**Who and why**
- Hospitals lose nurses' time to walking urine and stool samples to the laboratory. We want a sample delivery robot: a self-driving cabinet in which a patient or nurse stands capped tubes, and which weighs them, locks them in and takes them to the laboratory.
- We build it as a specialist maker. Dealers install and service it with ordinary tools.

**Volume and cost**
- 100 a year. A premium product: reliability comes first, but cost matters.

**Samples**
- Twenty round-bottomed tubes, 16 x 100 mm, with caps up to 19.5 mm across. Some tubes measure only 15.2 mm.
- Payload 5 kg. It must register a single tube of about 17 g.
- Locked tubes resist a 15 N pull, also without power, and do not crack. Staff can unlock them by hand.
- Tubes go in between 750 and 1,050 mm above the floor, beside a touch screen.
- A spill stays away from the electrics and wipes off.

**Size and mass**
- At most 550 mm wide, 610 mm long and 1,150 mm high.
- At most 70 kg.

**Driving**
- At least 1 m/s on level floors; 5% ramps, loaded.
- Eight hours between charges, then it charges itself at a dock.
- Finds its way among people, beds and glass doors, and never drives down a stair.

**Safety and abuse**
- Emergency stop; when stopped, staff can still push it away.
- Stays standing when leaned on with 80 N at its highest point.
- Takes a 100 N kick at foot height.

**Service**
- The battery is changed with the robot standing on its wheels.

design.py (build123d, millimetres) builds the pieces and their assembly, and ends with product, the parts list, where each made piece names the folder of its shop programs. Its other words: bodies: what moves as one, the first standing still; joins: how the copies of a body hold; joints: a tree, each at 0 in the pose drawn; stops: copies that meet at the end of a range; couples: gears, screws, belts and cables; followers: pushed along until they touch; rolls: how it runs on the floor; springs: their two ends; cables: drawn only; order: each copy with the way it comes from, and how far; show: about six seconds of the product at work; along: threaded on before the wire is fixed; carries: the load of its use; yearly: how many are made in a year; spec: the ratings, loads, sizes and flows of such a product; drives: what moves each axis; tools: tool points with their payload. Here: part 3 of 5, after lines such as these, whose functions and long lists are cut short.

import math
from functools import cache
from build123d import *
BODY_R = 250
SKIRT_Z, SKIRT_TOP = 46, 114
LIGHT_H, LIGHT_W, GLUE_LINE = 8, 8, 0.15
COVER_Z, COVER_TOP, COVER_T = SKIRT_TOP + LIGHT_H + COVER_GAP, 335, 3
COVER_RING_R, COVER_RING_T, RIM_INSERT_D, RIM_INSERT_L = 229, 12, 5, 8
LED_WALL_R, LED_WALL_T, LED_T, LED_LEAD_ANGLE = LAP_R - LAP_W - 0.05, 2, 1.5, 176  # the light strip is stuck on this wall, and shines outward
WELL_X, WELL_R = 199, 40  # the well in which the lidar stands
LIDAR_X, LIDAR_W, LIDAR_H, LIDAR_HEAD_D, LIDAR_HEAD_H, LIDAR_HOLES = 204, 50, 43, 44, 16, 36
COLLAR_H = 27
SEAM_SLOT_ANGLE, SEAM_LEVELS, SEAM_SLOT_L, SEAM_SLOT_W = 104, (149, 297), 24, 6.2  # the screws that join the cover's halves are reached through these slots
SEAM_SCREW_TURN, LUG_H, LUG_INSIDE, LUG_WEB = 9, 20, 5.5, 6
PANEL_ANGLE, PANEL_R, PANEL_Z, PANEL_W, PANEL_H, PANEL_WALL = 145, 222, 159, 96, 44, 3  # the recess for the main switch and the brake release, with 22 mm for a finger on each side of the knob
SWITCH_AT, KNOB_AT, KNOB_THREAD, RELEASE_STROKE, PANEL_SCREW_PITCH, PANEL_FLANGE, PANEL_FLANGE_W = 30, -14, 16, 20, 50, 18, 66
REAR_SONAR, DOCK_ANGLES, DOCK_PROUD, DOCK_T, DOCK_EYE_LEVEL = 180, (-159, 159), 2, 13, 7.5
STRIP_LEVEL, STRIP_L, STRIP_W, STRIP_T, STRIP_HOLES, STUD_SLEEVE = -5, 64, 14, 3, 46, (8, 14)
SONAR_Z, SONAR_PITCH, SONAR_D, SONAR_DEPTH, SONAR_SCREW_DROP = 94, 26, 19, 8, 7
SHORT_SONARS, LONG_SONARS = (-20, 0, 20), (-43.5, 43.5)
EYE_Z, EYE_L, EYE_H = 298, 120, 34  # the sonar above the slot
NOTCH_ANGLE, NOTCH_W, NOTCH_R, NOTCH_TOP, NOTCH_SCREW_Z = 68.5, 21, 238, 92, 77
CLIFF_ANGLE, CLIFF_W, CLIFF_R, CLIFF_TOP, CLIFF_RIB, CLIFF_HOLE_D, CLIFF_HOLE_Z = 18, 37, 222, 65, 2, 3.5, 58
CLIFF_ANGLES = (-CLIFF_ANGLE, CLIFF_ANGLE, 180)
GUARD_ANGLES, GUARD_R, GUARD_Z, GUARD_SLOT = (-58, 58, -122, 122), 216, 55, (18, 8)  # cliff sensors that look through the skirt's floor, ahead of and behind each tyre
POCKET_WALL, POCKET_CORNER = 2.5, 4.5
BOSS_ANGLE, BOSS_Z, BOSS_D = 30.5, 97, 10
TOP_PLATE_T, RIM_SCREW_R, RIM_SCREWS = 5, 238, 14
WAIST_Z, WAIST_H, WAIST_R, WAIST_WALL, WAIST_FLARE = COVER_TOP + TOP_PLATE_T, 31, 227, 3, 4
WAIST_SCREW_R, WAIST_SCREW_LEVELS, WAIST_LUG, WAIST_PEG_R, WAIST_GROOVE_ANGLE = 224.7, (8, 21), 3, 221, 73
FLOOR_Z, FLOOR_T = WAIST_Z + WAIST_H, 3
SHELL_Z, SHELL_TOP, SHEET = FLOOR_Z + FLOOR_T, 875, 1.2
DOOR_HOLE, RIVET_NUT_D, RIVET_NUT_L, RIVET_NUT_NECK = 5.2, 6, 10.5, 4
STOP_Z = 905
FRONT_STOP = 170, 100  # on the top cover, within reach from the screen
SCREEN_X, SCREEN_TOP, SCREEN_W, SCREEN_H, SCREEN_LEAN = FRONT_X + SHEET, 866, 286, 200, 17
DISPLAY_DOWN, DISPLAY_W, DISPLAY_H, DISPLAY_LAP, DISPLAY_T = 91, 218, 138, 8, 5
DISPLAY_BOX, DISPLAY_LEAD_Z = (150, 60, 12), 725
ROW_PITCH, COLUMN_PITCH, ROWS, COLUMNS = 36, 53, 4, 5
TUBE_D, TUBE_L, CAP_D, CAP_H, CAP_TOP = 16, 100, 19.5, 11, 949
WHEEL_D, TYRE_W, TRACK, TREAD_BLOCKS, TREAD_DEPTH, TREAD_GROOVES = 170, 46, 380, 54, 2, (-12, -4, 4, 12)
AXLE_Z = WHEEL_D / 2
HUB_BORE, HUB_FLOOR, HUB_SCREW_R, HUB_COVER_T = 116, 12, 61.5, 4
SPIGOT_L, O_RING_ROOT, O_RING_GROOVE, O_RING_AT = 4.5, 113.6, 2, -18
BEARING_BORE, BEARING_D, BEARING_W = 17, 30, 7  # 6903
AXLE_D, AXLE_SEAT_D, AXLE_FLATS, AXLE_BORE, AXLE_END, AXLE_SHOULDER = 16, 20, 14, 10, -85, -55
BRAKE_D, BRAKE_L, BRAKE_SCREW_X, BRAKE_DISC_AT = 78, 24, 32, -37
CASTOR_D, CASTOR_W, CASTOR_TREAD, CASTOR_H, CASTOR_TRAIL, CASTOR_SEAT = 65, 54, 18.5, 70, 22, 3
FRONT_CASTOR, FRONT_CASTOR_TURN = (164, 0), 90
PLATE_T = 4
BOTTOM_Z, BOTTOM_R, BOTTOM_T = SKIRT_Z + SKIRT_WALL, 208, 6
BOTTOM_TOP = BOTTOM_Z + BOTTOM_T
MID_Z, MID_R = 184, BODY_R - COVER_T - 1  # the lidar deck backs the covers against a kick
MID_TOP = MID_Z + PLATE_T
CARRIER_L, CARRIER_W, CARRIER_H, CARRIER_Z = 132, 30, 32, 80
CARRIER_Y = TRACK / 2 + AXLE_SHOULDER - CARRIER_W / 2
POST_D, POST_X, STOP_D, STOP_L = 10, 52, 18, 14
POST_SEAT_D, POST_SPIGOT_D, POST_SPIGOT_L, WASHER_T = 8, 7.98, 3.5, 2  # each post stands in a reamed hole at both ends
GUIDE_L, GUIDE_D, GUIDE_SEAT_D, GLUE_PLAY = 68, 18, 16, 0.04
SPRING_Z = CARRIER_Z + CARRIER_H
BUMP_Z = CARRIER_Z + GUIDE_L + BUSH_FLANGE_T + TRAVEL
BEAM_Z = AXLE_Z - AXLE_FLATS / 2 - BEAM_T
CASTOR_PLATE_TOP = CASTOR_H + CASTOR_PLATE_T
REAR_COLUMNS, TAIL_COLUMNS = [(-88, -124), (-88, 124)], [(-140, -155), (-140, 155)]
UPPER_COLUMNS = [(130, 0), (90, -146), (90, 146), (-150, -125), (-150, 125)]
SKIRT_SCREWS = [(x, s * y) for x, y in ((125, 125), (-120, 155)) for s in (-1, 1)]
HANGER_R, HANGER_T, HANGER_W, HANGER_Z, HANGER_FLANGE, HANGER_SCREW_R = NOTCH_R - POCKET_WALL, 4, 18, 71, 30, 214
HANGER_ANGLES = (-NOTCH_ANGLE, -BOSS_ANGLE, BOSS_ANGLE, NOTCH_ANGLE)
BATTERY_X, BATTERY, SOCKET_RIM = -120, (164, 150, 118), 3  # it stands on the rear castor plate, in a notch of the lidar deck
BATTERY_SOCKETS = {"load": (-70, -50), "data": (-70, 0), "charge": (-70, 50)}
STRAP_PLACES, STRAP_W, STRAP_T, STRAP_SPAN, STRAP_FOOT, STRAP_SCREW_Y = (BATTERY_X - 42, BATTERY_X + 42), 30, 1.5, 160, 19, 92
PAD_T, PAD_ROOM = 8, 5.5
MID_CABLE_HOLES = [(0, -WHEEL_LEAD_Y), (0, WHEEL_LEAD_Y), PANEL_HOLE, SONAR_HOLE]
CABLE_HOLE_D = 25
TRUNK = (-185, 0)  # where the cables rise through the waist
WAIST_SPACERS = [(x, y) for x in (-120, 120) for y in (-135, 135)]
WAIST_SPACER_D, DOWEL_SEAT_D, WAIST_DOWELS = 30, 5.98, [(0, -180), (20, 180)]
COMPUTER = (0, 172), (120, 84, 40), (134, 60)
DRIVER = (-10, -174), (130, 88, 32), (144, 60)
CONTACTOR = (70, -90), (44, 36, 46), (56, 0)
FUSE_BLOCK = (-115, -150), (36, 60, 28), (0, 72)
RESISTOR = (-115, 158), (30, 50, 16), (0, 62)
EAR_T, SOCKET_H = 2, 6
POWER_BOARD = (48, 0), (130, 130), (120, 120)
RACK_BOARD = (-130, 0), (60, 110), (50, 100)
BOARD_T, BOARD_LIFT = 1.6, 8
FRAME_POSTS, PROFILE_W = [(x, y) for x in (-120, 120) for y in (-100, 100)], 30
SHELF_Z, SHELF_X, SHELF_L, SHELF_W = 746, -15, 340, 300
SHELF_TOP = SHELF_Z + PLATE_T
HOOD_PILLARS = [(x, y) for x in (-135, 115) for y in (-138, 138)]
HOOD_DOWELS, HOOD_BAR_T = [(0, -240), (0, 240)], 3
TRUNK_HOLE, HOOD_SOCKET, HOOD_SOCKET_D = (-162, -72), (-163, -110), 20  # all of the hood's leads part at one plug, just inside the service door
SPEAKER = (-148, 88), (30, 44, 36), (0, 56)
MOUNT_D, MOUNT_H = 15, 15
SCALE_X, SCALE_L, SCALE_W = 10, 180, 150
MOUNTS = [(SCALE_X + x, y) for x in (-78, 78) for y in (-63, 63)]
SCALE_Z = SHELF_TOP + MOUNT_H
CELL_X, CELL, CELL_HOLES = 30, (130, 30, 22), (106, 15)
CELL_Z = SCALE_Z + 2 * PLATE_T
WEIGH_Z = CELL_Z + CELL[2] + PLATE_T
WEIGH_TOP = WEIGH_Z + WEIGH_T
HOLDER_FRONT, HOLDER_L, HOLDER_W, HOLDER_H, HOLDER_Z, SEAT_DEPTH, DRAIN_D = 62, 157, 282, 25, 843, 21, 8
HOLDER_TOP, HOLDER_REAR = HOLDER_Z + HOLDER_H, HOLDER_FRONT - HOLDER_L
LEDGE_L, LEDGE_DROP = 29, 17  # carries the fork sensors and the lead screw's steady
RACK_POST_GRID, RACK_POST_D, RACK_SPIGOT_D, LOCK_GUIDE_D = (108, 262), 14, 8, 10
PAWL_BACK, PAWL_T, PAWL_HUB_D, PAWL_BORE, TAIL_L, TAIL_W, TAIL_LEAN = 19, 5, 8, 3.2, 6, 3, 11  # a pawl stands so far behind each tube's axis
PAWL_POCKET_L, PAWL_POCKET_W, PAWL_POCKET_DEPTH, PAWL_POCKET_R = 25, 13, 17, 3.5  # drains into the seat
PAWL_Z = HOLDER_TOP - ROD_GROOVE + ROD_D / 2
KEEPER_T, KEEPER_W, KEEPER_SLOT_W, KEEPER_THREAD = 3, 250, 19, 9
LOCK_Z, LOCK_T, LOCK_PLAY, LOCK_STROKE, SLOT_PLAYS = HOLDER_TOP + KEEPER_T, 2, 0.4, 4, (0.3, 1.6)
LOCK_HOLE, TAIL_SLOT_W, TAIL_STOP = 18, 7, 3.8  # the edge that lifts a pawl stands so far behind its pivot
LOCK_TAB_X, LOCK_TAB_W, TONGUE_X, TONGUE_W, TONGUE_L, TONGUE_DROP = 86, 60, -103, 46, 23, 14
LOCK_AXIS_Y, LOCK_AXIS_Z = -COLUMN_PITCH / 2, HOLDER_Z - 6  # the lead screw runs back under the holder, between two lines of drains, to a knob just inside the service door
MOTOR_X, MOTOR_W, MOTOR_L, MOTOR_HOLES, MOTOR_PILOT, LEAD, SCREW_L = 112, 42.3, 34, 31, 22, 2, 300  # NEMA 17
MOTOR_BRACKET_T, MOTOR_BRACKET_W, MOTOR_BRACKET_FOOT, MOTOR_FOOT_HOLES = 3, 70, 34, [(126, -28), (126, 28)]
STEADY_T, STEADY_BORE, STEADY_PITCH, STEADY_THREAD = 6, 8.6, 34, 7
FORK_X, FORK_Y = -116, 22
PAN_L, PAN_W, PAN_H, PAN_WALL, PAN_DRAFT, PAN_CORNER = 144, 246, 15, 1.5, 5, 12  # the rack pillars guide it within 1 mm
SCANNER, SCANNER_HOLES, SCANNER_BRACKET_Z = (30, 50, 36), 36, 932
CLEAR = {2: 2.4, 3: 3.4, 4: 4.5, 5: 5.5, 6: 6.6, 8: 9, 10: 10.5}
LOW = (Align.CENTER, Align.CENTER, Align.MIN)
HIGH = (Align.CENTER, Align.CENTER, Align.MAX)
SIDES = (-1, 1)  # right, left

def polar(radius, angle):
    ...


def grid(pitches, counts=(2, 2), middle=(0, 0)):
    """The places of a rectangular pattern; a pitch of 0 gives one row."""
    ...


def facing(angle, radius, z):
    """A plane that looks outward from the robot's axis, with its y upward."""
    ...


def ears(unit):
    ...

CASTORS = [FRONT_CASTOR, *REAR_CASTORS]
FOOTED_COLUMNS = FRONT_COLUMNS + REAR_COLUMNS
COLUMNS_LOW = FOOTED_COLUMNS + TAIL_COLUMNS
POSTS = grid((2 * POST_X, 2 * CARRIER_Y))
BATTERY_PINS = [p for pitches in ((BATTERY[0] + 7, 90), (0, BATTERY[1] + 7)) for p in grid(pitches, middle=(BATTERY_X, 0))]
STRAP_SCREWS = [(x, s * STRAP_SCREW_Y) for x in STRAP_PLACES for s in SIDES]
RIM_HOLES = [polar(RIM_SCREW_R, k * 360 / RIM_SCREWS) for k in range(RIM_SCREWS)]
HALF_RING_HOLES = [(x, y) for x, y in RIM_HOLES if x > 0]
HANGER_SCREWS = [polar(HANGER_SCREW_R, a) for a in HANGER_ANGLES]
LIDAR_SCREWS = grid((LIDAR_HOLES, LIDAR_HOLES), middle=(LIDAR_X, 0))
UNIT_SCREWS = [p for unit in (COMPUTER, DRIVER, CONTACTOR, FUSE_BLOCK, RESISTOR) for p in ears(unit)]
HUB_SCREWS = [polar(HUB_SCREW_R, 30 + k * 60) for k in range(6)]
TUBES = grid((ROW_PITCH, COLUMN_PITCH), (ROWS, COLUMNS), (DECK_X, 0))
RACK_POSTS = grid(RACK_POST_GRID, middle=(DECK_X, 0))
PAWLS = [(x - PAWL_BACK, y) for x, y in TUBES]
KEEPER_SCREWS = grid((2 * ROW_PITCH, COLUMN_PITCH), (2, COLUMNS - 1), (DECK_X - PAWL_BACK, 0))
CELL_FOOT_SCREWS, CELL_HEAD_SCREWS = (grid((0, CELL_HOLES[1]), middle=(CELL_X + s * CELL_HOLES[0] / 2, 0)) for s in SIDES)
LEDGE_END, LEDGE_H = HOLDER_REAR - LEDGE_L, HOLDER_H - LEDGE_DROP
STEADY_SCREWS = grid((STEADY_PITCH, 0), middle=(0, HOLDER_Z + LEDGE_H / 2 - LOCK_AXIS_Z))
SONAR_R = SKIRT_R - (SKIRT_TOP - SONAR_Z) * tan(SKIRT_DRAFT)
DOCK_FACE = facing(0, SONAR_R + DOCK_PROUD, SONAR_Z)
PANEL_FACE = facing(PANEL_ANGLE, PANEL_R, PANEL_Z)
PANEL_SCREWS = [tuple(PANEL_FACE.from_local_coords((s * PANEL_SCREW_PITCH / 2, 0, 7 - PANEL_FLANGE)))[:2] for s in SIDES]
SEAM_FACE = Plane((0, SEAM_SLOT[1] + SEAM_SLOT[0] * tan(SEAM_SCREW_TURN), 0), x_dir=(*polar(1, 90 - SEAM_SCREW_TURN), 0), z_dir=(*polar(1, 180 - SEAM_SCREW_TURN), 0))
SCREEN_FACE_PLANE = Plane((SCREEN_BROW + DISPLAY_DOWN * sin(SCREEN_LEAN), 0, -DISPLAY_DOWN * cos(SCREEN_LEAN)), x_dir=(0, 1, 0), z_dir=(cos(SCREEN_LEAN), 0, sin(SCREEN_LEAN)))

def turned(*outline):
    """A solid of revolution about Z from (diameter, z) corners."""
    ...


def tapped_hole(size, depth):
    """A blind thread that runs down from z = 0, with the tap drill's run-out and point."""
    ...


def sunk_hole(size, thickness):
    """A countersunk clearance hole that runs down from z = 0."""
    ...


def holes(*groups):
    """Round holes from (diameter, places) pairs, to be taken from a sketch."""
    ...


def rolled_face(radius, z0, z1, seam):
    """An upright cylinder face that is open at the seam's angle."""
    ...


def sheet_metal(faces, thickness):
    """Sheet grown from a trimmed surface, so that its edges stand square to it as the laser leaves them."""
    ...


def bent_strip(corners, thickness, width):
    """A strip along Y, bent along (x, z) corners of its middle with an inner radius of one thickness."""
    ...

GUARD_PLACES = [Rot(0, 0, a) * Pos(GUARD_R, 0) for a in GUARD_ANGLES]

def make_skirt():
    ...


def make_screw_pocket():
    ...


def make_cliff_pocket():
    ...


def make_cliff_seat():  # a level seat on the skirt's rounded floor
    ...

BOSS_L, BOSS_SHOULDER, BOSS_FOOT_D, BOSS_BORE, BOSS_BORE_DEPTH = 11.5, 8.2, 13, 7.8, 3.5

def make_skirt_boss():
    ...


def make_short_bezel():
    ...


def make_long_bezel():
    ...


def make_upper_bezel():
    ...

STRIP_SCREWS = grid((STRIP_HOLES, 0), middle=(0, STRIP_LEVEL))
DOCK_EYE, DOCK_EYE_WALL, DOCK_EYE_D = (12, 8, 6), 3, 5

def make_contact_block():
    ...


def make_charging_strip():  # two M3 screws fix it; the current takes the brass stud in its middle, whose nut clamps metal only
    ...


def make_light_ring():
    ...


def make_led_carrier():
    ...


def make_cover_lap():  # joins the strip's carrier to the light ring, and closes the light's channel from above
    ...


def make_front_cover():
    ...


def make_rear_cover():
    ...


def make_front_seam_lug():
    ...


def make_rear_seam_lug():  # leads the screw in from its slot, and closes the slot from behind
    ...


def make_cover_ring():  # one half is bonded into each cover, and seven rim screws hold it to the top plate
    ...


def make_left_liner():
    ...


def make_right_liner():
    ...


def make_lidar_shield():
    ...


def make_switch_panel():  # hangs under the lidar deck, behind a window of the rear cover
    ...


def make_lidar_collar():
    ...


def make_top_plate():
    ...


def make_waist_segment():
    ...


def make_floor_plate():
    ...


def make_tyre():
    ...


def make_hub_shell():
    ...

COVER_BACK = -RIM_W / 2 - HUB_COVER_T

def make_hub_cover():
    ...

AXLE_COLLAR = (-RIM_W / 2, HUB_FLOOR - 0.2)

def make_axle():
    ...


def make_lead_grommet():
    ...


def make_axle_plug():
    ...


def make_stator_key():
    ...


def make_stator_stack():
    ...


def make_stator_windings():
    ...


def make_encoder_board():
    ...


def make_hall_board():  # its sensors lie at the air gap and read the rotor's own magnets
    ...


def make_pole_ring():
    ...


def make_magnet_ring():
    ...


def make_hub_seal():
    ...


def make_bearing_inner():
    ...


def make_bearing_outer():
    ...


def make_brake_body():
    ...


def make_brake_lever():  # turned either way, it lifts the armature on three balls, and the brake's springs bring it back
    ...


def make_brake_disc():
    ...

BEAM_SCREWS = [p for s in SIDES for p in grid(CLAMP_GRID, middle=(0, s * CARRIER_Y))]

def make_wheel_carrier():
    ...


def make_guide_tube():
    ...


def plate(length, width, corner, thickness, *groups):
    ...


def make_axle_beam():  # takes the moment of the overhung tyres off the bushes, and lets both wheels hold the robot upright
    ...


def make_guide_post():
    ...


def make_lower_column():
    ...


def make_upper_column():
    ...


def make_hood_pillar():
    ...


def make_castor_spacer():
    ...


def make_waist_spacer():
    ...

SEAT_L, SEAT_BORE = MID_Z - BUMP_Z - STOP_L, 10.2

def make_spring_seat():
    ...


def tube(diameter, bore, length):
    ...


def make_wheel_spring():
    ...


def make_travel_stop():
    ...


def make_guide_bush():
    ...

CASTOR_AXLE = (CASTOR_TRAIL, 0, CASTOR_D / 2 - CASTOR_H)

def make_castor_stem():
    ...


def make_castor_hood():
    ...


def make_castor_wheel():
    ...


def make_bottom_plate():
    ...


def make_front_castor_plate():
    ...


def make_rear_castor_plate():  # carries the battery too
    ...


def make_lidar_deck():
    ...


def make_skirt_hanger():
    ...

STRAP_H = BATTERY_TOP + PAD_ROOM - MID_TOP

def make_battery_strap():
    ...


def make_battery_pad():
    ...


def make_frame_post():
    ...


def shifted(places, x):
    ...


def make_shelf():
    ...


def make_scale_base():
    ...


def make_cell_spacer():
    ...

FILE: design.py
def make_rod_keeper():  # keeps the rods in their grooves; the lock plate slides on it
    with BuildPart() as keeper:
        with BuildSketch():
            with Locations((HOLDER_FRONT, 0)):
                RectangleRounded(HOLDER_L, KEEPER_W, 3, align=(Align.MAX, Align.CENTER))
            with Locations(*shifted(TUBES[:COLUMNS], PAWL_POCKET_L)):
                RectangleRounded((ROWS - 1) * ROW_PITCH + PAWL_POCKET_L + KEEPER_SLOT_W / 2, KEEPER_SLOT_W, 3, align=(Align.MIN, Align.CENTER), mode=Mode.SUBTRACT)
        extrude(amount=KEEPER_T)
        with Locations(*[(*p, KEEPER_T) for p in KEEPER_SCREWS]):
            add(sunk_hole(3, KEEPER_T), mode=Mode.SUBTRACT)
    return keeper.part


LOCK_FRONT, LOCK_REAR = HOLDER_FRONT - LOCK_STROKE / 2, HOLDER_REAR - LOCK_STROKE / 2
LOCK_TAB_LINE = [(LOCK_FRONT - 1, LOCK_T / 2), (LOCK_TAB_X - LOCK_T / 2, LOCK_T / 2), (LOCK_TAB_X - LOCK_T / 2, LOCK_AXIS_Z - LOCK_Z - 12)]
TONGUE_LINE = [(LOCK_REAR + 1, LOCK_T / 2), (TONGUE_X, LOCK_T / 2), (TONGUE_X, LOCK_T / 2 - TONGUE_DROP), (TONGUE_X - TONGUE_L, LOCK_T / 2 - TONGUE_DROP)]
FLAG_NOTCHES, FLAG_NOTCH = [(FORK_X, TONGUE_W / 2), (FORK_X - LOCK_STROKE, -TONGUE_W / 2)], (LOCK_STROKE, 12)  # for shut and for open
NUT_BORE, NUT_SCREWS, NUT_HOLE = 10.5, grid((16, 0)), 3.2


def lock_outline():
    with BuildSketch() as outline:
        with Locations((LOCK_FRONT, 0)):
            RectangleRounded(HOLDER_L, HOLDER_W, 5, align=(Align.MAX, Align.CENTER))
        with Locations(*shifted(TUBES, LOCK_STROKE / 2)):
            SlotCenterToCenter(LOCK_STROKE, LOCK_HOLE, mode=Mode.SUBTRACT)
        with Locations(*TUBES):
            Rectangle(PAWL_BACK + TAIL_STOP, TAIL_SLOT_W, align=(Align.MAX, Align.CENTER), mode=Mode.SUBTRACT)
        for k, play in enumerate(SLOT_PLAYS):  # the right slots guide and stop the plate; the left ones only keep it down
            with Locations(*shifted(RACK_POSTS[k::2], LOCK_STROKE / 2)):
                SlotOverall(LOCK_GUIDE_D + play + LOCK_STROKE, LOCK_GUIDE_D + play, mode=Mode.SUBTRACT)
    return outline.sketch


def make_lock_plate():
    with BuildPart() as lock:
        with BuildSketch():
            add(lock_outline())
        extrude(amount=LOCK_T)
        with Locations((0, LOCK_AXIS_Y, 0)):
            add(bent_strip(LOCK_TAB_LINE, LOCK_T, LOCK_TAB_W))
        add(bent_strip(TONGUE_LINE, LOCK_T, TONGUE_W))  # the flag for the fork sensors
        with BuildSketch(Plane.XY.offset(-TONGUE_DROP)):
            with Locations(*FLAG_NOTCHES):
                Rectangle(*FLAG_NOTCH)
        extrude(amount=LOCK_T, mode=Mode.SUBTRACT)
        with BuildSketch(facing(0, LOCK_TAB_X, LOCK_AXIS_Z - LOCK_Z)):
            with Locations((LOCK_AXIS_Y, 0)):
                add(holes((NUT_BORE, [(0, 0)]), (NUT_HOLE, NUT_SCREWS)))
        extrude(amount=-LOCK_T, mode=Mode.SUBTRACT)
    return lock.part


MOTOR_WEB_X = MOTOR_X - MOTOR_BRACKET_T / 2
MOTOR_BRACKET_LINE = [(MOTOR_WEB_X, LOCK_AXIS_Z - WEIGH_TOP + MOTOR_W / 2), (MOTOR_WEB_X, MOTOR_BRACKET_T / 2), (MOTOR_X + MOTOR_BRACKET_FOOT - 2, MOTOR_BRACKET_T / 2)]
MOTOR_BORE, MOTOR_SCREW_HOLE = MOTOR_PILOT + 1, 4  # the motor floats into line with its nut before its screws are tightened


def make_motor_bracket():
    with BuildPart() as bracket:
        add(bent_strip(MOTOR_BRACKET_LINE, MOTOR_BRACKET_T, MOTOR_BRACKET_W))
        with BuildSketch(facing(0, MOTOR_X, LOCK_AXIS_Z - WEIGH_TOP)):
            add(holes((MOTOR_BORE, [(0, 0)]), (MOTOR_SCREW_HOLE, grid((MOTOR_HOLES, MOTOR_HOLES)))))
        extrude(amount=-MOTOR_BRACKET_T, mode=Mode.SUBTRACT)
        with BuildSketch():
            add(holes((CLEAR[4], MOTOR_FOOT_HOLES)))
        extrude(amount=MOTOR_BRACKET_T, mode=Mode.SUBTRACT)
    return bracket.part


def make_screw_steady():  # takes the hand's side load on the long lead screw
    with BuildPart() as steady:
        with BuildSketch():
            with Locations((0, 3)):
                RectangleRounded(STEADY_PITCH + 12, 24, 3)
            add(holes((STEADY_BORE, [(0, 0)]), (CLEAR[3], STEADY_SCREWS)), mode=Mode.SUBTRACT)
        extrude(amount=STEADY_T)
    return steady.part


@cache
def pan_form(inset):
    with BuildPart() as form:
        with BuildSketch(Plane.XY.offset(PAN_H)):
            RectangleRounded(PAN_L - 2 * inset, PAN_W - 2 * inset, PAN_CORNER - inset)
        extrude(amount=inset - PAN_H, taper=PAN_DRAFT)
        fillet(form.edges().group_by(Axis.Z)[0], 5 - inset)
    return form.part


def make_spill_pan():
    with BuildPart() as pan:
        add(pan_form(0))
        add(pan_form(PAN_WALL), mode=Mode.SUBTRACT)
    return pan.part


def circuit_board(board):
    return plate(*board[1], 3, BOARD_T, (3.2, grid(board[2])))


def make_power_board():
    return circuit_board(POWER_BOARD)


def make_rack_board():
    return circuit_board(RACK_BOARD)


# ================================================================ bought units
def make_sample_tube():
    with BuildPart() as vial:
        with BuildSketch(Plane.XZ):
            for radius, mode in ((TUBE_D / 2, Mode.ADD), (TUBE_D / 2 - 1, Mode.SUBTRACT)):
                with Locations((0, TUBE_D / 2)):
                    Circle(radius, mode=mode)
                    Rectangle(2 * radius, TUBE_L - TUBE_D / 2, align=(Align.CENTER, Align.MIN), mode=mode)
            split(bisect_by=Plane.YZ)
        revolve(axis=Axis.Z)
    return vial.part


TUBE_Z = HOLDER_TOP - SEAT_DEPTH - TUBE_D / 2 + math.sqrt(TUBE_D ** 2 - DRAIN_D ** 2) / 2  # the round end lies in the drain hole


def make_tube_cap():
    top = CAP_TOP - TUBE_Z
    return turned((TUBE_D, top - CAP_H), (CAP_D, top - CAP_H), (CAP_D, top - 0.5), (CAP_D - 1, top), (0, top), (0, TUBE_L), (TUBE_D, TUBE_L))


def make_sonar():
    with BuildPart() as sonar:
        Box(52, 22, 10, align=HIGH)
        with GridLocations(SONAR_PITCH, 0, 2, 1):
            Cylinder(SONAR_D / 2 - 1.6, SONAR_DEPTH - 1.2, align=LOW)
        with Locations((0, 2, -10)):
            Box(24, 8, 5, align=HIGH)  # two sockets for the bus
        with Locations((0, -SONAR_SCREW_DROP, 0)):
            add(tapped_hole(2, 5), mode=Mode.SUBTRACT)
    return sonar.part


def make_sonar_cans():
    with BuildPart() as cans:
        with GridLocations(SONAR_PITCH, 0, 2, 1):
            add(tube(SONAR_D, SONAR_D - 3.2, SONAR_DEPTH - 0.2))
    return cans.part


CLIFF_SENSOR = 11, 24, 7


def make_cliff_sensor():
    with BuildPart() as sensor:
        Box(*CLIFF_SENSOR, align=LOW)
        with GridLocations(0, 8, 1, 2):
            Cylinder(2, 2, align=HIGH)
    return sensor.part


def make_dock_eye():
    with BuildPart() as eye:
        Box(*DOCK_EYE, align=HIGH)
        Cylinder(DOCK_EYE_D / 2, DOCK_EYE_WALL, align=LOW)
    return eye.part


def make_lidar():
    with BuildPart() as lidar:
        with BuildSketch():
            RectangleRounded(LIDAR_W, LIDAR_W, 16)
        extrude(amount=COLLAR_H)
        Cylinder(LIDAR_W / 2 - 0.5, LIDAR_H, align=LOW)
        fillet(lidar.edges().sort_by(Axis.Z)[-1], 2)
        with Locations((0, 0, LIDAR_H)):
            Cylinder(4.05, 8, align=HIGH, mode=Mode.SUBTRACT)
        with Locations(*[Location((*p, 0), (180, 0, 0)) for p in shifted(LIDAR_SCREWS, LIDAR_X)]):
            add(tapped_hole(3, 6), mode=Mode.SUBTRACT)
    return lidar.part


def make_lidar_head():
    with BuildPart() as head:
        with Locations((0, 0, LIDAR_H + 0.2)):
            Cylinder(LIDAR_HEAD_D / 2, LIDAR_HEAD_H, align=LOW)
            fillet(head.edges().sort_by(Axis.Z)[-1], 2)
            Cylinder(4, 8, align=HIGH)
        with Locations(facing(0, LIDAR_HEAD_D / 2, LIDAR_H + 9)):
            Cylinder(3.5, 3, mode=Mode.SUBTRACT)  # lens
    return head.part


def make_light_strip():  # its adhesive back lies inward, its LEDs face the light ring
    return sheet_metal([rolled_face(LED_WALL_R + 0.05, 0.5, LIGHT_H - 0.5, 180)], LED_T)


def make_battery():
    with BuildPart() as battery:
        Box(*BATTERY, align=LOW)
        fillet(battery.edges().filter_by(Axis.Z), 6)
        with Locations(*[(*p, BATTERY[2]) for p in BATTERY_SOCKETS.values()]):
            Box(10, 20, 2 * SOCKET_RIM)  # keyed sockets
        with BuildSketch(Plane.YZ):  # handle
            with Locations((0, BATTERY[2])):
                RectangleRounded(116, 60, 12)
                RectangleRounded(100, 44, 4, mode=Mode.SUBTRACT)
        extrude(amount=10, both=True)
    return battery.part


def cased_unit(unit, sockets=(), fins=0):
    """A case on a foot plate with screw ears; sockets are (x, y, length, width) on its lid."""
    (length, width, height), ear = unit[1], unit[2]
    with BuildPart() as case:
        with BuildSketch():
            RectangleRounded(max(length, ear[0] + 10), max(width, ear[1] + 10), 3)
            add(holes((CLEAR[4], grid(ear))), mode=Mode.SUBTRACT)
        extrude(amount=EAR_T)
        Box(length, width, height, align=LOW)
        if fins:
            with Locations((0, 0, height)):
                with GridLocations(6, 0, fins, 1):
                    Box(3, width, 5, align=HIGH, mode=Mode.SUBTRACT)
        for x, y, across_x, across_y in sockets:
            with Locations((x, y, height)):
                Box(across_x, across_y, SOCKET_H, align=LOW)
    return case.part


def make_computer():
    return cased_unit(COMPUTER, [(x, y, 10, 14) for x, y in grid((100, 18), (2, 4))], 12)


def make_motor_driver():
    return cased_unit(DRIVER, [(56, y, 12, 24) for y in (-30, 0, 30)] + [(-56, y, 12, 24) for y in (-30, 0, 30)], 14)


def make_contactor():
    return cased_unit(CONTACTOR, [(x, 0, 8, 20) for x in (-15, 0, 15)])


def make_fuse_block():
    return cased_unit(FUSE_BLOCK, [(0, y, 24, 12) for y in (-22, 0, 22)])


def make_braking_resistor():
    return cased_unit(RESISTOR, fins=4)


def make_speaker():
    with BuildPart() as speaker:
        add(cased_unit(SPEAKER))
        with Locations(facing(180, SPEAKER[1][0] / 2, SPEAKER[1][2] / 2 + 1)):
            Cone(5, 14, 5, align=HIGH, mode=Mode.SUBTRACT)
    return speaker.part


def make_display():
    with BuildPart() as display:
        Box(DISPLAY_W + 2 * DISPLAY_LAP, DISPLAY_H + 2 * DISPLAY_LAP, DISPLAY_T, align=HIGH)
        with Locations((0, -35, -DISPLAY_T)):
            Box(*DISPLAY_BOX, align=HIGH)  # its computer
    return display.part

def make_scanner():
    with BuildPart() as scanner:
        Box(*SCANNER, align=LOW)
        with Locations((SCANNER[0] / 2, 0, 24)):
            Box(3, 36, 16, mode=Mode.SUBTRACT)
        with Locations(*[Location((*p, 0), (180, 0, 0)) for p in grid((0, SCANNER_HOLES))]):
            add(tapped_hole(3, 7), mode=Mode.SUBTRACT)
    return scanner.part


def make_load_cell():
    with BuildPart() as cell:
        Box(*CELL, align=LOW)
        with BuildSketch(Plane.XZ):
            with Locations((0, CELL[2] / 2)):
                Rectangle(30, 8)
                with GridLocations(30, 0, 2, 1):
                    Circle(8)
        extrude(amount=CELL[1], both=True, mode=Mode.SUBTRACT)
        with BuildSketch():
            add(holes((6, grid(CELL_HOLES))))
        extrude(amount=CELL[2], mode=Mode.SUBTRACT)
    return cell.part


def make_rubber_mount():
    with BuildPart() as mount:
        Cylinder(MOUNT_D / 2, MOUNT_H, align=LOW)
        with Locations((0, 0, 0), (0, 0, MOUNT_H)):
            Cylinder(2, 10, mode=Mode.SUBTRACT)
    return mount.part


def make_lock_motor():
    with BuildPart() as motor:
        Box(MOTOR_W, MOTOR_W, MOTOR_L, align=HIGH)
        chamfer(motor.edges().filter_by(Axis.Z), 4.5)
        Cylinder(MOTOR_PILOT / 2, 2, align=LOW)
        with Locations((MOTOR_W / 2, 0, 5 - MOTOR_L)):
            Box(10, 16, 8)  # socket
        Cylinder(4.05, 3 * MOTOR_L, mode=Mode.SUBTRACT)
        with GridLocations(MOTOR_HOLES, MOTOR_HOLES, 2, 2):
            Cylinder(1.5, 4.5, align=HIGH, mode=Mode.SUBTRACT)
    return motor.part


# Control knob with set screw, as sold
LOCK_KNOB_D, LOCK_KNOB_H, LOCK_KNOB_SHAFT, LOCK_KNOB_DEPTH, LOCK_KNOB_HOLLOW, LOCK_KNOB_GROOVES = 20, 16, 6, 13, (14, 2.5), 48
SET_SCREW_Z, SET_SCREW_L = 6, 5
SCREW_END_L, SCREW_FLAT = 14, 2.5  # the lead screw's turned end, and its flat from the axis


def make_lead_screw():
    shoulder = SCREW_L - SCREW_END_L
    with BuildPart() as spindle:
        add(turned((0, -MOTOR_L), (8, -MOTOR_L), (8, shoulder - 1), (LOCK_KNOB_SHAFT, shoulder), (LOCK_KNOB_SHAFT, SCREW_L - 0.3), (LOCK_KNOB_SHAFT - 0.6, SCREW_L), (0, SCREW_L)))
        with Locations((0, -SCREW_FLAT, SCREW_L)):
            Box(LOCK_KNOB_SHAFT, 1, SCREW_END_L - 2, align=(Align.CENTER, Align.MAX, Align.MAX), mode=Mode.SUBTRACT)
    return spindle.part


def make_lock_knob():
    with BuildPart() as knob:
        Cylinder(LOCK_KNOB_D / 2, LOCK_KNOB_H, align=LOW)
        chamfer(knob.edges().group_by(Axis.Z)[-1], 0.6)
        with BuildSketch(Plane.XY.offset(1.5)):
            with PolarLocations(LOCK_KNOB_D / 2, LOCK_KNOB_GROOVES, 180 / LOCK_KNOB_GROOVES):
                Rectangle(0.5, 0.5, rotation=45)
        extrude(amount=LOCK_KNOB_H - 4, mode=Mode.SUBTRACT)  # fine straight knurl
        Cylinder(LOCK_KNOB_HOLLOW[0] / 2, LOCK_KNOB_HOLLOW[1], align=LOW, mode=Mode.SUBTRACT)
        Cylinder(LOCK_KNOB_SHAFT / 2 + 0.03, LOCK_KNOB_DEPTH, align=LOW, mode=Mode.SUBTRACT)
        with Locations(Location((0, 0, SET_SCREW_Z), (90, 0, 0))):
            Cylinder(1.5, LOCK_KNOB_D, align=LOW, mode=Mode.SUBTRACT)
        with Locations((0, LOCK_KNOB_D / 2, LOCK_KNOB_H)):
            Box(0.8, 0.6 * LOCK_KNOB_D, 0.6, mode=Mode.SUBTRACT)  # engraved mark
    return knob.part


def make_lock_knob_screw():
    with BuildPart() as grub:
        with Locations(Location((0, -LOCK_KNOB_SHAFT / 2, SET_SCREW_Z), (90, 0, 0))):
            Cylinder(1.5, SET_SCREW_L, align=LOW)
        with BuildSketch(Plane((0, -LOCK_KNOB_SHAFT / 2 - SET_SCREW_L, SET_SCREW_Z), z_dir=(0, 1, 0))):
            RegularPolygon(0.75, 6, major_radius=False)
        extrude(amount=SET_SCREW_L / 2, mode=Mode.SUBTRACT)
    return grub.part


def make_door_screw():  # knurled, to be turned by the fingers
    with BuildPart() as thumb:
        add(turned((0, -12), (3.2, -12), (4, -11.6), (4, 0), (8, 0), (8, 6), (15, 6), (16, 6.5), (16, 9), (15, 9.5), (0, 9.5)))
        with BuildSketch(Plane.XY.offset(6.7)):
            with PolarLocations(8, 40):
                Rectangle(0.5, 0.5, rotation=45)
        extrude(amount=2.1, mode=Mode.SUBTRACT)
    return thumb.part


def make_lead_nut():
    with BuildPart() as nut:
        add(turned((8, -5), (10.2, -5), (10.2, -3.5), (22, -3.5), (22, 0), (10.2, 0), (10.2, 10), (8, 10)))
        with PolarLocations(8, 4):
            Cylinder(1.75, 3.5, align=HIGH, mode=Mode.SUBTRACT)
    return nut.part


def make_fork_sensor():
    with BuildPart() as fork:
        with Locations((0, -4, 0)):
            Box(7, 12, 13, align=(Align.CENTER, Align.MIN, Align.MIN))
            Box(7, 21, 3, align=(Align.CENTER, Align.MIN, Align.MIN))
        with Locations((0, -4, LEDGE_DROP + KEEPER_T + LOCK_T / 2 - TONGUE_DROP)):
            Box(7, 14, 5, mode=Mode.SUBTRACT)
        with Locations((0, 13, 0)):
            Cylinder(1.6, 8, mode=Mode.SUBTRACT)
    return fork.part


STOP_NUT_GAP = SHEET + 0.45  # the ring bears on the hollow wall with its rim


def make_stop_body():
    with BuildPart() as body:
        add(turned((0, -13), (22, -13), (22, 0), (29.5, 0), (29.5, 10), (27.5, 11), (18.3, 11), (18.3, 5), (0, 5)))
    return body.part


def make_stop_head():
    with BuildPart() as head:
        add(turned((0, 10), (18, 10), (18, 20), (40, 20), (40, 39), (0, 39)))
        fillet(head.edges().sort_by(Axis.Z)[-1], 9)
    return head.part


def make_stop_ring():
    return turned((22, -STOP_NUT_GAP), (29, -STOP_NUT_GAP), (29, -STOP_NUT_GAP - 6), (22, -STOP_NUT_GAP - 6))


def make_stop_contacts():
    with BuildPart() as contacts:
        with Locations((0, 0, -13)):
            Box(29.5, 29.5, 6, align=HIGH)
            with GridLocations(0, 10, 1, 2):
                Box(38, 9.7, 34, align=HIGH)
    return contacts.part


def make_main_switch():
    with BuildPart() as switch:
        add(turned((0, -14), (19.7, -14), (19.7, 0), (23, 0), (23, 1.4), (21.8, 2), (0, 2)))
        with Locations(Location((0, 0, 1.5), (10, 0, 0))):
            Cylinder(8, 4)
        with Locations(*[(s * 9.6, 0, -PANEL_WALL) for s in SIDES]):
            Box(1.8, 5, 3, align=HIGH)  # sprung wings
        with Locations((0, 0, -14)):
            with GridLocations(0, 7, 1, 2):
                Box(4.8, 0.8, 8, align=HIGH)
    return switch.part


KNOB_BODY_L, KNOB_ROD_L = 50, 35


def make_release_body():
    return turned((11.2, -KNOB_BODY_L), (14, -KNOB_BODY_L), (14, -14), (KNOB_THREAD, -14), (KNOB_THREAD, 0), (21, 0), (21, 3), (8.2, 3), (8.2, -KNOB_ROD_L), (11.2, -KNOB_ROD_L))


def make_release_knob():
    with BuildPart() as knob:
        add(turned((0, -KNOB_ROD_L), (8, -KNOB_ROD_L), (8, 15), (24, 15), (24, 23), (0, 23)))
        fillet(knob.edges().sort_by(Axis.Z)[-1], 3)
    return knob.part


HOOD_SOCKET_BACK, HOOD_SOCKET_L, HOOD_PLUG_L = 12, 15, 47


def make_hood_socket():
    return turned((0, -HOOD_SOCKET_BACK), (18, -HOOD_SOCKET_BACK), (18, -2.5), (24, -2.5), (24, 0), (HOOD_SOCKET_D, 0), (HOOD_SOCKET_D, HOOD_SOCKET_L), (17, HOOD_SOCKET_L), (17, 1), (0, 1))


def make_hood_plug():
    return turned((0, 2), (16.7, 2), (16.7, HOOD_SOCKET_L), (HOOD_SOCKET_D, HOOD_SOCKET_L), (HOOD_SOCKET_D, 8), (23.5, 8), (23.5, 18), (21, 18), (21, 36), (14, 39), (14, HOOD_PLUG_L), (0, HOOD_PLUG_L))


# Crimp ring terminal M4, as sold
RING_TERMINAL_HOLE = 4.3  # hole in the ring
RING_TERMINAL_B = 8.5  # ring's outer diameter
RING_TERMINAL_T = 0.8  # ring thickness
RING_TERMINAL_F = 7.8  # from the stud's axis to the sleeve
RING_TERMINAL_H = 10.5  # sleeve length
RING_TERMINAL_BARREL = 4.0  # barrel's outer diameter; its bore is BARREL - 2 T
RING_TERMINAL_BARRELL = 4.8  # barrel length
RING_TERMINAL_SLEEVE = 4.9  # sleeve diameter before crimping


def make_ring_terminal_terminal():
    with BuildPart() as terminal:
        with BuildSketch():
            Circle(RING_TERMINAL_B / 2)
            with Locations((RING_TERMINAL_F / 2 - 0.1, 0)):
                Rectangle(RING_TERMINAL_F - 0.2, 0.85 * RING_TERMINAL_BARREL)  # the neck, which runs into the barrel
            Circle(RING_TERMINAL_HOLE / 2, mode=Mode.SUBTRACT)
        extrude(amount=RING_TERMINAL_T)
        with BuildSketch(Plane.YZ.offset(RING_TERMINAL_F - 0.8)):
            with Locations((0, RING_TERMINAL_BARREL / 2)):
                Circle(RING_TERMINAL_BARREL / 2)
                Circle(RING_TERMINAL_BARREL / 2 - RING_TERMINAL_T, mode=Mode.SUBTRACT)
        extrude(amount=RING_TERMINAL_BARRELL)
    return terminal.part


def make_ring_terminal_sleeve():
    with BuildPart() as sleeve:
        with BuildSketch(Plane.YZ.offset(RING_TERMINAL_F)):
            with Locations((0, RING_TERMINAL_BARREL / 2)):
                Circle(RING_TERMINAL_SLEEVE / 2)
                Circle(RING_TERMINAL_BARREL / 2 + 0.03, mode=Mode.SUBTRACT)
        extrude(amount=RING_TERMINAL_H)
        fillet(sleeve.edges().filter_by(GeomType.CIRCLE).group_by(Axis.X)[-1].sort_by(SortBy.RADIUS)[-1], 0.2)
    return sleeve.part


def grommet(panel):
    bore, lip, flange = 19, CABLE_HOLE_D + 2, CABLE_HOLE_D + 5
    return turned((bore, -2), (CABLE_HOLE_D - 1, -2), (lip, 0), (CABLE_HOLE_D, 0), (CABLE_HOLE_D, panel), (flange, panel), (flange, panel + 2), (bore, panel + 2))


# ================================================================ standard fasteners; a screw's origin is under its head, or on top of it if sunk, its shank points to -Z
def screw(size, length, head, socket):
    with BuildPart() as bolt:
        add(turned((0, -length), (0.8 * size, -length), (size, 0.1 * size - length), *head, (0, head[-1][1])))
        with BuildSketch(Plane.XY.offset(head[-1][1])):
            RegularPolygon(socket / 2, 6, major_radius=False)
        extrude(amount=-0.35 * size, mode=Mode.SUBTRACT)
    return bolt.part


@cache
def cap_screw(size, length):  # ISO 4762
    head, socket = {2: (3.8, 1.5), 3: (5.5, 2.5), 4: (7, 3), 5: (8.5, 4), 6: (10, 5), 8: (13, 6)}[size]
    return screw(size, length, [(size, 0), (head, 0), (head, 0.9 * size), (0.9 * head, size)], socket)


@cache
def button_screw(size, length):  # ISO 7380
    head, socket = {3: (5.7, 2), 4: (7.6, 2.5), 5: (9.5, 3), 6: (10.5, 4)}[size]
    return screw(size, length, [(size, 0), (head, 0), (head, 0.08 * size), (0.8 * head, 0.35 * size), (0.5 * head, 0.55 * size)], socket)


@cache
def sunk_screw(size, length):  # ISO 10642
    return screw(size, length, [(size, -0.62 * size), (2.24 * size, 0)], {3: 2, 4: 2.5}[size])


@cache
def tapping_screw(size, length):
    head = 1.9 * size
    with BuildPart() as bolt:
        add(turned((0, -length), (0.2 * size, -length), (size, 0.8 * size - length), (size, 0), (head, 0), (head, 0.48 * size), (0.65 * head, 0.83 * size), (0, 0.83 * size)))
        with Locations((0, 0, 0.83 * size)):
            Box(size, 0.2 * size, size, mode=Mode.SUBTRACT)
            Box(0.2 * size, size, size, mode=Mode.SUBTRACT)
    return bolt.part


def hexagon(flats, height, bore=0, shank=(0, 0)):
    with BuildPart() as piece:
        with BuildSketch():
            RegularPolygon(flats / 2, 6, major_radius=False)
        extrude(amount=height)
        if shank[0]:
            Cylinder(shank[0] / 2, shank[1], align=HIGH)
        if bore:
            with Locations((0, 0, height)):
                Cylinder(bore / 2, height - 2 * bool(shank[0]), align=HIGH, mode=Mode.SUBTRACT)
    return piece.part


@cache
def dowel(length):  # ISO 2338, 6 mm
    return turned((0, 0), (4.8, 0), (6, 0.6), (6, length - 0.6), (4.8, length), (0, length))


def make_rivet_nut():
    return turned((4.4, 0), (RIVET_NUT_D, 0), (RIVET_NUT_D, -RIVET_NUT_L), (4, -RIVET_NUT_L), (4, -RIVET_NUT_NECK), (4.4, -RIVET_NUT_NECK))


def insert(size, length):  # heat-set
    return turned((size, -length), (size + 1, -length), (size + 1, 0), (size, 0))


# ================================================================ places
UP, DOWN, AHEAD, ASTERN = (0, 0, 1), (0, 0, -1), (1, 0, 0), (-1, 0, 0)
FLIP = Rot(180, 0, 0)


def upright(places, z):
    return [Pos(*p, z) for p in places]


def hanging(places, z):
    return [Pos(*p, z) * FLIP for p in places]


def out(angle):
    return (*polar(1, angle), 0)


HUBS = [facing(90 * s, TRACK / 2, AXLE_Z).location for s in SIDES]
CARRIERS = [Pos(0, s * CARRIER_Y, CARRIER_Z) for s in SIDES]
BEARINGS = [hub * Pos(0, 0, z) for hub in HUBS for z in (AXLE_COLLAR[0] - BEARING_W, HUB_FLOOR)]
CASTOR_TURNS = [FRONT_CASTOR_TURN, 180, 180]
CASTOR_PLACES = [Pos(*p, CASTOR_H) * Rot(0, 0, a) for p, a in zip(CASTORS, CASTOR_TURNS)]
SONAR_ANGLES = [*SHORT_SONARS, *LONG_SONARS, REAR_SONAR]
SONAR_PLACES = [facing(a, SONAR_R - SONAR_DEPTH, SONAR_Z).location for a in SONAR_ANGLES] + [facing(0, BODY_R - SONAR_DEPTH, EYE_Z).location]
QUARTERS = [Pos(0, 0, WAIST_Z) * Rot(0, 0, 90 * k) for k in range(4)]
SCREEN_PLACE = Pos(SCREEN_X, 0, SCREEN_TOP)
DISPLAY_PLACE = SCREEN_PLACE * SCREEN_FACE_PLANE.location
MOTOR_PLACE, NUT_PLACE, STEADY_PLACE = (Pos(0, LOCK_AXIS_Y) * facing(180, -x, LOCK_AXIS_Z).location for x in (MOTOR_X, LOCK_TAB_X, LEDGE_END))
LOCK_KNOB_PLACE = MOTOR_PLACE * Pos(0, 0, SCREW_L - LOCK_KNOB_DEPTH + 0.5)
CLIFF_PLACES = [Rot(0, 0, a) * Pos(CLIFF_R + 6, 0, CLIFF_TOP + POCKET_WALL) for a in CLIFF_ANGLES] + [place * Pos(0, 0, GUARD_Z) for place in GUARD_PLACES]
STOP_PLACES = [facing(180, BODY_R, STOP_Z).location, Pos(*FRONT_STOP, SHELL_TOP) * Rot(0, 0, 90)]
DOCK_PLACES = [Rot(0, 0, a) * DOCK_FACE.location for a in DOCK_ANGLES]
STUD_PLACES = [place * Pos(0, STRIP_LEVEL) for place in DOCK_PLACES]
TERMINAL_PLACES = [place * Pos(0, 0, -STUD_SLEEVE[1]) * FLIP * Rot(0, 0, turn) for place, turn in zip(STUD_PLACES, (180, 0))]
SEAM_PLACES = [Pos(0, 0, z) * turn for turn in (FLIP, Rot()) for z in SEAM_LEVELS]
KNOB_PLACE, SWITCH_PLACE = (PANEL_FACE.location * Pos(x, 0) for x in (KNOB_AT, SWITCH_AT))
HOOD_SOCKET_PLACE = Pos(*HOOD_SOCKET, SHELF_TOP) * FLIP
PAWL_PLACES = [Pos(*p, PAWL_Z) * Rot(90, 0, 0) for p in PAWLS]
BLUE_TUBES, RED_TUBES = TUBES[:len(TUBES) // 2], TUBES[len(TUBES) // 2:]

if __name__ == "__main__":
    def each(places, piece):
        return [place * piece for place in places]

    assembly = Compound(children=[
        Pos(0, 0, BOTTOM_Z) * make_bottom_plate(),  # Bottom plate-1
        *each(upright(POSTS, BOTTOM_TOP), make_guide_post()),  # Guide post
        *each(hanging(POSTS, BOTTOM_Z) + upright(POSTS, MID_TOP), tube(15, 5.3, WASHER_T)),  # Post washer
        *each(hanging(POSTS, BOTTOM_Z - WASHER_T) + upright(POSTS, MID_TOP + WASHER_T), button_screw(5, 12)),  # Post screw
        *each(upright(FOOTED_COLUMNS, BOTTOM_TOP), make_castor_spacer()),  # Castor spacer
        Pos(*FRONT_CASTOR, CASTOR_H) * make_front_castor_plate(),  # Front castor plate-1
        Pos(0, 0, CASTOR_H) * make_rear_castor_plate(),  # Rear castor plate-1
        *each(upright(COLUMNS_LOW, CASTOR_PLATE_TOP), make_lower_column()),  # Lower column
        *each(hanging(FOOTED_COLUMNS, BOTTOM_Z), button_screw(6, 40)),  # Column foot screw
        *each(hanging(TAIL_COLUMNS, CASTOR_H), button_screw(6, 16)),  # Tail column screw
        *each(CASTOR_PLACES, make_castor_stem()),  # Castor stem
        *each(CASTOR_PLACES, make_castor_hood()),  # Castor hood
        *each([place * Pos(CASTOR_AXLE) * Rot(90 * s, 0, 0) for place in CASTOR_PLACES for s in SIDES], make_castor_wheel()),  # Castor wheel
        *each(upright(CASTORS, CASTOR_PLATE_TOP), hexagon(16, 8.4, 10)),  # Castor nut
        *each(upright(BATTERY_PINS, CASTOR_H), dowel(12)),  # Battery pin
        Pos(BATTERY_X, 0, CASTOR_PLATE_TOP) * make_battery(),  # Battery-1
        *each([Pos(x, 0, MID_TOP + STRAP_H - PAD_T) for x in STRAP_PLACES], make_battery_pad()),  # Battery pad
        *each([Pos(x, 0, MID_TOP) * Rot(0, 0, 90) for x in STRAP_PLACES], make_battery_strap()),  # Battery strap
        *each(upright(STRAP_SCREWS, MID_TOP + STRAP_T), button_screw(4, 8)),  # Strap screw

        *each(HUBS, make_axle()),  # Axle
        *each(HUBS, make_lead_grommet()),  # Lead grommet
        *each(HUBS, make_axle_plug()),  # Axle grommet
        *each(HUBS, make_stator_key()),  # Stator key
        *each(HUBS, make_stator_stack()),  # Hub motor stator
        *each(HUBS, make_stator_windings()),  # Hub motor windings
        *each(HUBS, make_encoder_board()),  # Encoder reader
        *each(HUBS, make_hall_board()),  # Hall board
        *each(HUBS, make_pole_ring()),  # Pole ring
        *each(HUBS, make_magnet_ring()),  # Hub motor rotor
        *each(BEARINGS, make_bearing_inner()),  # Wheel bearing inner ring
        *each(BEARINGS, make_bearing_outer()),  # Wheel bearing outer ring
        *each(HUBS, make_hub_shell()),  # Hub shell
        *each(HUBS, make_tyre()),  # Tyre
        *each(HUBS, make_hub_cover()),  # Hub cover
        *each([hub * Pos(0, 0, O_RING_AT) for hub in HUBS], make_hub_seal()),  # Hub seal
        *each([hub * place for hub in HUBS for place in hanging(HUB_SCREWS, COVER_BACK)], cap_screw(3, 10)),  # Hub screw
        *each(HUBS, make_brake_body()),  # Brake body
        *each(HUBS, make_brake_disc()),  # Brake disc
        *each(HUBS, make_brake_lever()),  # Brake lever
        *each(CARRIERS, make_wheel_carrier()),  # Wheel carrier
        *each([hub * place for hub in HUBS for place in hanging(grid((2 * BRAKE_SCREW_X, 0)), AXLE_END)], cap_screw(5, 35)),  # Brake screw
        Pos(0, 0, BEAM_Z) * make_axle_beam(),  # Axle beam-1
        *each(hanging(BEAM_SCREWS, BEAM_Z), cap_screw(5, 25)),  # Axle beam screw
        *each([carrier * Pos(x, 0, 0) for carrier in CARRIERS for x in (-POST_X, POST_X)], make_guide_tube()),  # Guide tube
        *each([carrier * Pos(x, 0, z) * turn for carrier in CARRIERS for z, turn in ((0, FLIP), (GUIDE_L, Rot())) for x in (-POST_X, POST_X)], make_guide_bush()),  # Guide bush
        *each(upright(POSTS, BOTTOM_TOP) + upright(POSTS, BUMP_Z), make_travel_stop()),  # Travel buffer
        *each(upright(POSTS, SPRING_Z), make_wheel_spring()),  # Wheel spring
        *each(upright(POSTS, MID_Z - SEAT_L), make_spring_seat()),  # Spring seat

        Pos(0, 0, MID_Z) * make_lidar_deck(),  # Lidar deck-1
        *each(upright(COLUMNS_LOW, MID_TOP), cap_screw(6, 16)),  # Lidar deck screw
        *each(upright(UPPER_COLUMNS, MID_TOP), make_upper_column()),  # Upper column
        *each(hanging(UPPER_COLUMNS, MID_Z) + upright(UPPER_COLUMNS, WAIST_Z), cap_screw(6, 16)),  # Upper column screw
        *each([Rot(0, 0, a) for a in HANGER_ANGLES], make_skirt_hanger()),  # Skirt hanger
        *each(upright(HANGER_SCREWS, MID_TOP), button_screw(4, 8)),  # Hanger screw
        Pos(LIDAR_X, 0, MID_TOP) * make_lidar(),  # Lidar body-1
        Pos(LIDAR_X, 0, MID_TOP) * make_lidar_head(),  # Lidar head-1
        *each(hanging(LIDAR_SCREWS, MID_Z), button_screw(3, 8)),  # Lidar screw
        Pos(WELL_X, 0, MID_TOP) * make_lidar_collar(),  # Lidar collar-1
        Pos(WELL_X, 0, MID_TOP) * make_lidar_shield(),  # Lidar shield-1
        Location() * make_switch_panel(),  # Switch panel-1
        *each(hanging(PANEL_SCREWS, MID_Z - PANEL_WALL), button_screw(4, 8)),  # Switch panel screw
        SWITCH_PLACE * make_main_switch(),  # Main switch-1
        KNOB_PLACE * make_release_body(),  # Brake release body-1
        KNOB_PLACE * make_release_knob(),  # Brake release knob-1
        KNOB_PLACE * Pos(0, 0, -PANEL_WALL) * FLIP * hexagon(20, 3, KNOB_THREAD),  # Brake release nut-1
        Pos(*COMPUTER[0], MID_TOP) * make_computer(),  # Computer-1
        Pos(*DRIVER[0], MID_TOP) * make_motor_driver(),  # Motor driver-1
        Pos(*CONTACTOR[0], MID_TOP) * make_contactor(),  # Contactor-1
        Pos(*FUSE_BLOCK[0], MID_TOP) * make_fuse_block(),  # Fuse block-1
        Pos(*RESISTOR[0], MID_TOP) * make_braking_resistor(),  # Braking resistor-1
        *each(upright(UNIT_SCREWS, MID_TOP + EAR_T), button_screw(4, 8)),  # Unit screw, thread lock
        *each(upright(ears(POWER_BOARD), MID_TOP) + upright(ears(RACK_BOARD), SHELF_TOP), hexagon(5.5, BOARD_LIFT, 3, (3, 6))),  # Board spacer
        Pos(*POWER_BOARD[0], MID_TOP + BOARD_LIFT) * make_power_board(),  # Power board-1
        Pos(*RACK_BOARD[0], SHELF_TOP + BOARD_LIFT) * make_rack_board(),  # Rack board-1
        *each(upright(ears(POWER_BOARD), MID_TOP + BOARD_LIFT + BOARD_T) + upright(ears(RACK_BOARD), SHELF_TOP + BOARD_LIFT + BOARD_T), button_screw(3, 6)),  # Board screw
        *each(upright(MID_CABLE_HOLES, MID_Z) + upright([TRUNK_HOLE], SHELF_Z), grommet(PLATE_T)),  # Deck grommet

        Location() * make_skirt(),  # Skirt-1
        *each([Rot(0, 0, a) for a in (*SHORT_SONARS, REAR_SONAR)], make_short_bezel()),  # Short sonar bezel
        *each([Rot(0, 0, a) for a in LONG_SONARS], make_long_bezel()),  # Long sonar bezel
        *each(SONAR_PLACES, make_sonar()),  # Sonar
        *each(SONAR_PLACES, make_sonar_cans()),  # Sonar cans
        *each([place * Pos(0, -SONAR_SCREW_DROP, 4) for place in SONAR_PLACES[:-1]], cap_screw(2, 8)),  # Sonar screw
        *each([Rot(0, 0, s * NOTCH_ANGLE) for s in SIDES], make_screw_pocket()),  # Screw pocket
        *each([Rot(0, 0, a) for a in CLIFF_ANGLES], make_cliff_pocket()),  # Cliff sensor pocket
        *each([Rot(0, 0, a) for a in GUARD_ANGLES], make_cliff_seat()),  # Cliff sensor seat
        *each(CLIFF_PLACES, make_cliff_sensor()),  # Cliff sensor
        *each([facing(s * BOSS_ANGLE, HANGER_R, BOSS_Z).location for s in SIDES], make_skirt_boss()),  # Skirt boss
        *each([facing(s * BOSS_ANGLE, HANGER_R + BOSS_L - BOSS_BORE_DEPTH, BOSS_Z).location for s in SIDES], button_screw(4, 12)),  # Skirt boss screw
        *each([facing(s * NOTCH_ANGLE, NOTCH_R, NOTCH_SCREW_Z).location for s in SIDES] + hanging(SKIRT_SCREWS, SKIRT_Z), button_screw(4, 8)),  # Skirt screw
        *each([Rot(0, 0, a) for a in DOCK_ANGLES], make_contact_block()),  # Contact block
        *each([place * Pos(0, DOCK_EYE_LEVEL, -DOCK_EYE_WALL) for place in DOCK_PLACES], make_dock_eye()),  # Dock receiver
        *each([place * Pos(p) for place in DOCK_PLACES for p in STRIP_SCREWS], insert(3, 5)),  # Contact block insert
        *each(STUD_PLACES, make_charging_strip()),  # Charging strip
        *each([place * Pos(*p, STRIP_T) for place in DOCK_PLACES for p in STRIP_SCREWS], sunk_screw(3, 8)),  # Charging strip screw
        *each([place * Pos(0, 0, STRIP_T) for place in STUD_PLACES], sunk_screw(4, 25)),  # Charging stud
        *each([place * FLIP for place in STUD_PLACES], tube(STUD_SLEEVE[0], 4.3, STUD_SLEEVE[1])),  # Charging stud sleeve
        *each(TERMINAL_PLACES, make_ring_terminal_terminal()),  # Charging terminal
        *each(TERMINAL_PLACES, make_ring_terminal_sleeve()),  # Charging terminal sleeve
        *each([place * Pos(0, 0, RING_TERMINAL_T) for place in TERMINAL_PLACES], hexagon(7, 3.2, 4)),  # Charging stud nut
        Pos(0, 0, SKIRT_TOP) * make_light_ring(),  # Light ring-1
        Pos(0, 0, SKIRT_TOP) * make_light_strip(),  # LED strip-1
        Pos(0, 0, SKIRT_TOP) * make_led_carrier(),  # LED carrier-1
        Pos(0, 0, SKIRT_TOP + LIGHT_H) * make_cover_lap(),  # Cover lap-1

        Location() * make_front_cover(),  # Front cover-1
        Location() * make_rear_cover(),  # Rear cover-1
        *each([Pos(0, 0, COVER_TOP - COVER_RING_T) * Rot(0, 0, a) for a in (0, 180)], make_cover_ring()),  # Cover ring
        *each([Rot(0, 0, a) * place for a in (0, 180) for place in upright(HALF_RING_HOLES, COVER_TOP)], insert(4, RIM_INSERT_L)),  # Rim insert
        Location() * make_left_liner(),  # Left slot liner-1
        Location() * make_right_liner(),  # Right slot liner-1
        Location() * make_upper_bezel(),  # Upper sonar bezel-1
        *each(SEAM_PLACES, make_front_seam_lug()),  # Front seam lug
        *each(SEAM_PLACES, make_rear_seam_lug()),  # Rear seam lug
        *each([place * SEAM_FACE.location for place in SEAM_PLACES], insert(3, 5)),  # Seam insert
        *each([place * SEAM_FACE.offset(LUG_WEB).location for place in SEAM_PLACES], cap_screw(3, 12)),  # Seam screw

        Pos(0, 0, COVER_TOP) * make_top_plate(),  # Top plate-1
        *each(upright(RIM_HOLES, WAIST_Z), sunk_screw(4, 12)),  # Rim screw
        Pos(*TRUNK, COVER_TOP) * grommet(TOP_PLATE_T),  # Top plate grommet-1
        *each(upright(WAIST_SPACERS, WAIST_Z), make_waist_spacer()),  # Waist spacer
        *each(hanging(WAIST_SPACERS, COVER_TOP) + upright(WAIST_SPACERS, SHELL_Z), cap_screw(8, 16)),  # Waist bolt
        *each(upright(WAIST_DOWELS, COVER_TOP), dowel(40)),  # Waist dowel
        *each([quarter * Rot(0, 0, 45) for quarter in QUARTERS], make_waist_segment()),  # Waist segment
        *each([quarter * Pos(WAIST_LUG, WAIST_SCREW_R, z) * Rot(0, 90, 0) for quarter in QUARTERS for z in WAIST_SCREW_LEVELS], tapping_screw(2.2, 9.5)),  # Waist screw

        Pos(0, 0, FLOOR_Z) * make_floor_plate(),  # Floor plate-1
        Pos(*TRUNK, FLOOR_Z) * grommet(FLOOR_T),  # Floor grommet-1
        *each(upright(HOOD_DOWELS, FLOOR_Z), dowel(12)),  # Hood dowel
        *each(upright(FRAME_POSTS, SHELL_Z), make_frame_post()),  # Frame post
        *each(hanging(FRAME_POSTS, FLOOR_Z) + upright(FRAME_POSTS, SHELF_TOP), cap_screw(8, 20)),  # Frame screw
        Pos(SHELF_X, 0, SHELF_Z) * make_shelf(),  # Shelf-1
        *each(upright(HOOD_PILLARS, SHELF_TOP), make_hood_pillar()),  # Hood pillar
        *each(hanging(HOOD_PILLARS, SHELF_Z), button_screw(4, 12)),  # Hood pillar screw
        Pos(*SPEAKER[0], SHELF_TOP) * make_speaker(),  # Speaker-1
        *each(upright(ears(SPEAKER), SHELF_TOP + EAR_T), button_screw(4, 8)),  # Speaker screw
        HOOD_SOCKET_PLACE * make_hood_socket(),  # Hood socket-1
        HOOD_SOCKET_PLACE * Pos(0, 0, PLATE_T) * hexagon(23, 3, HOOD_SOCKET_D),  # Hood socket nut-1
        HOOD_SOCKET_PLACE * make_hood_plug(),  # Hood plug-1

        *each(upright(MOUNTS, SHELF_TOP), make_rubber_mount()),  # Rubber mount
        *each(hanging(MOUNTS, SHELF_Z) + upright(MOUNTS, SCALE_Z + PLATE_T), button_screw(4, 8)),  # Mount screw
        Pos(SCALE_X, 0, SCALE_Z) * make_scale_base(),  # Scale base-1
        *each([Pos(CELL_FOOT_SCREWS[0][0], 0, CELL_Z - PLATE_T), Pos(CELL_HEAD_SCREWS[0][0], 0, WEIGH_Z - PLATE_T)], make_cell_spacer()),  # Load cell spacer
        Pos(CELL_X, 0, CELL_Z) * make_load_cell(),  # Load cell-1
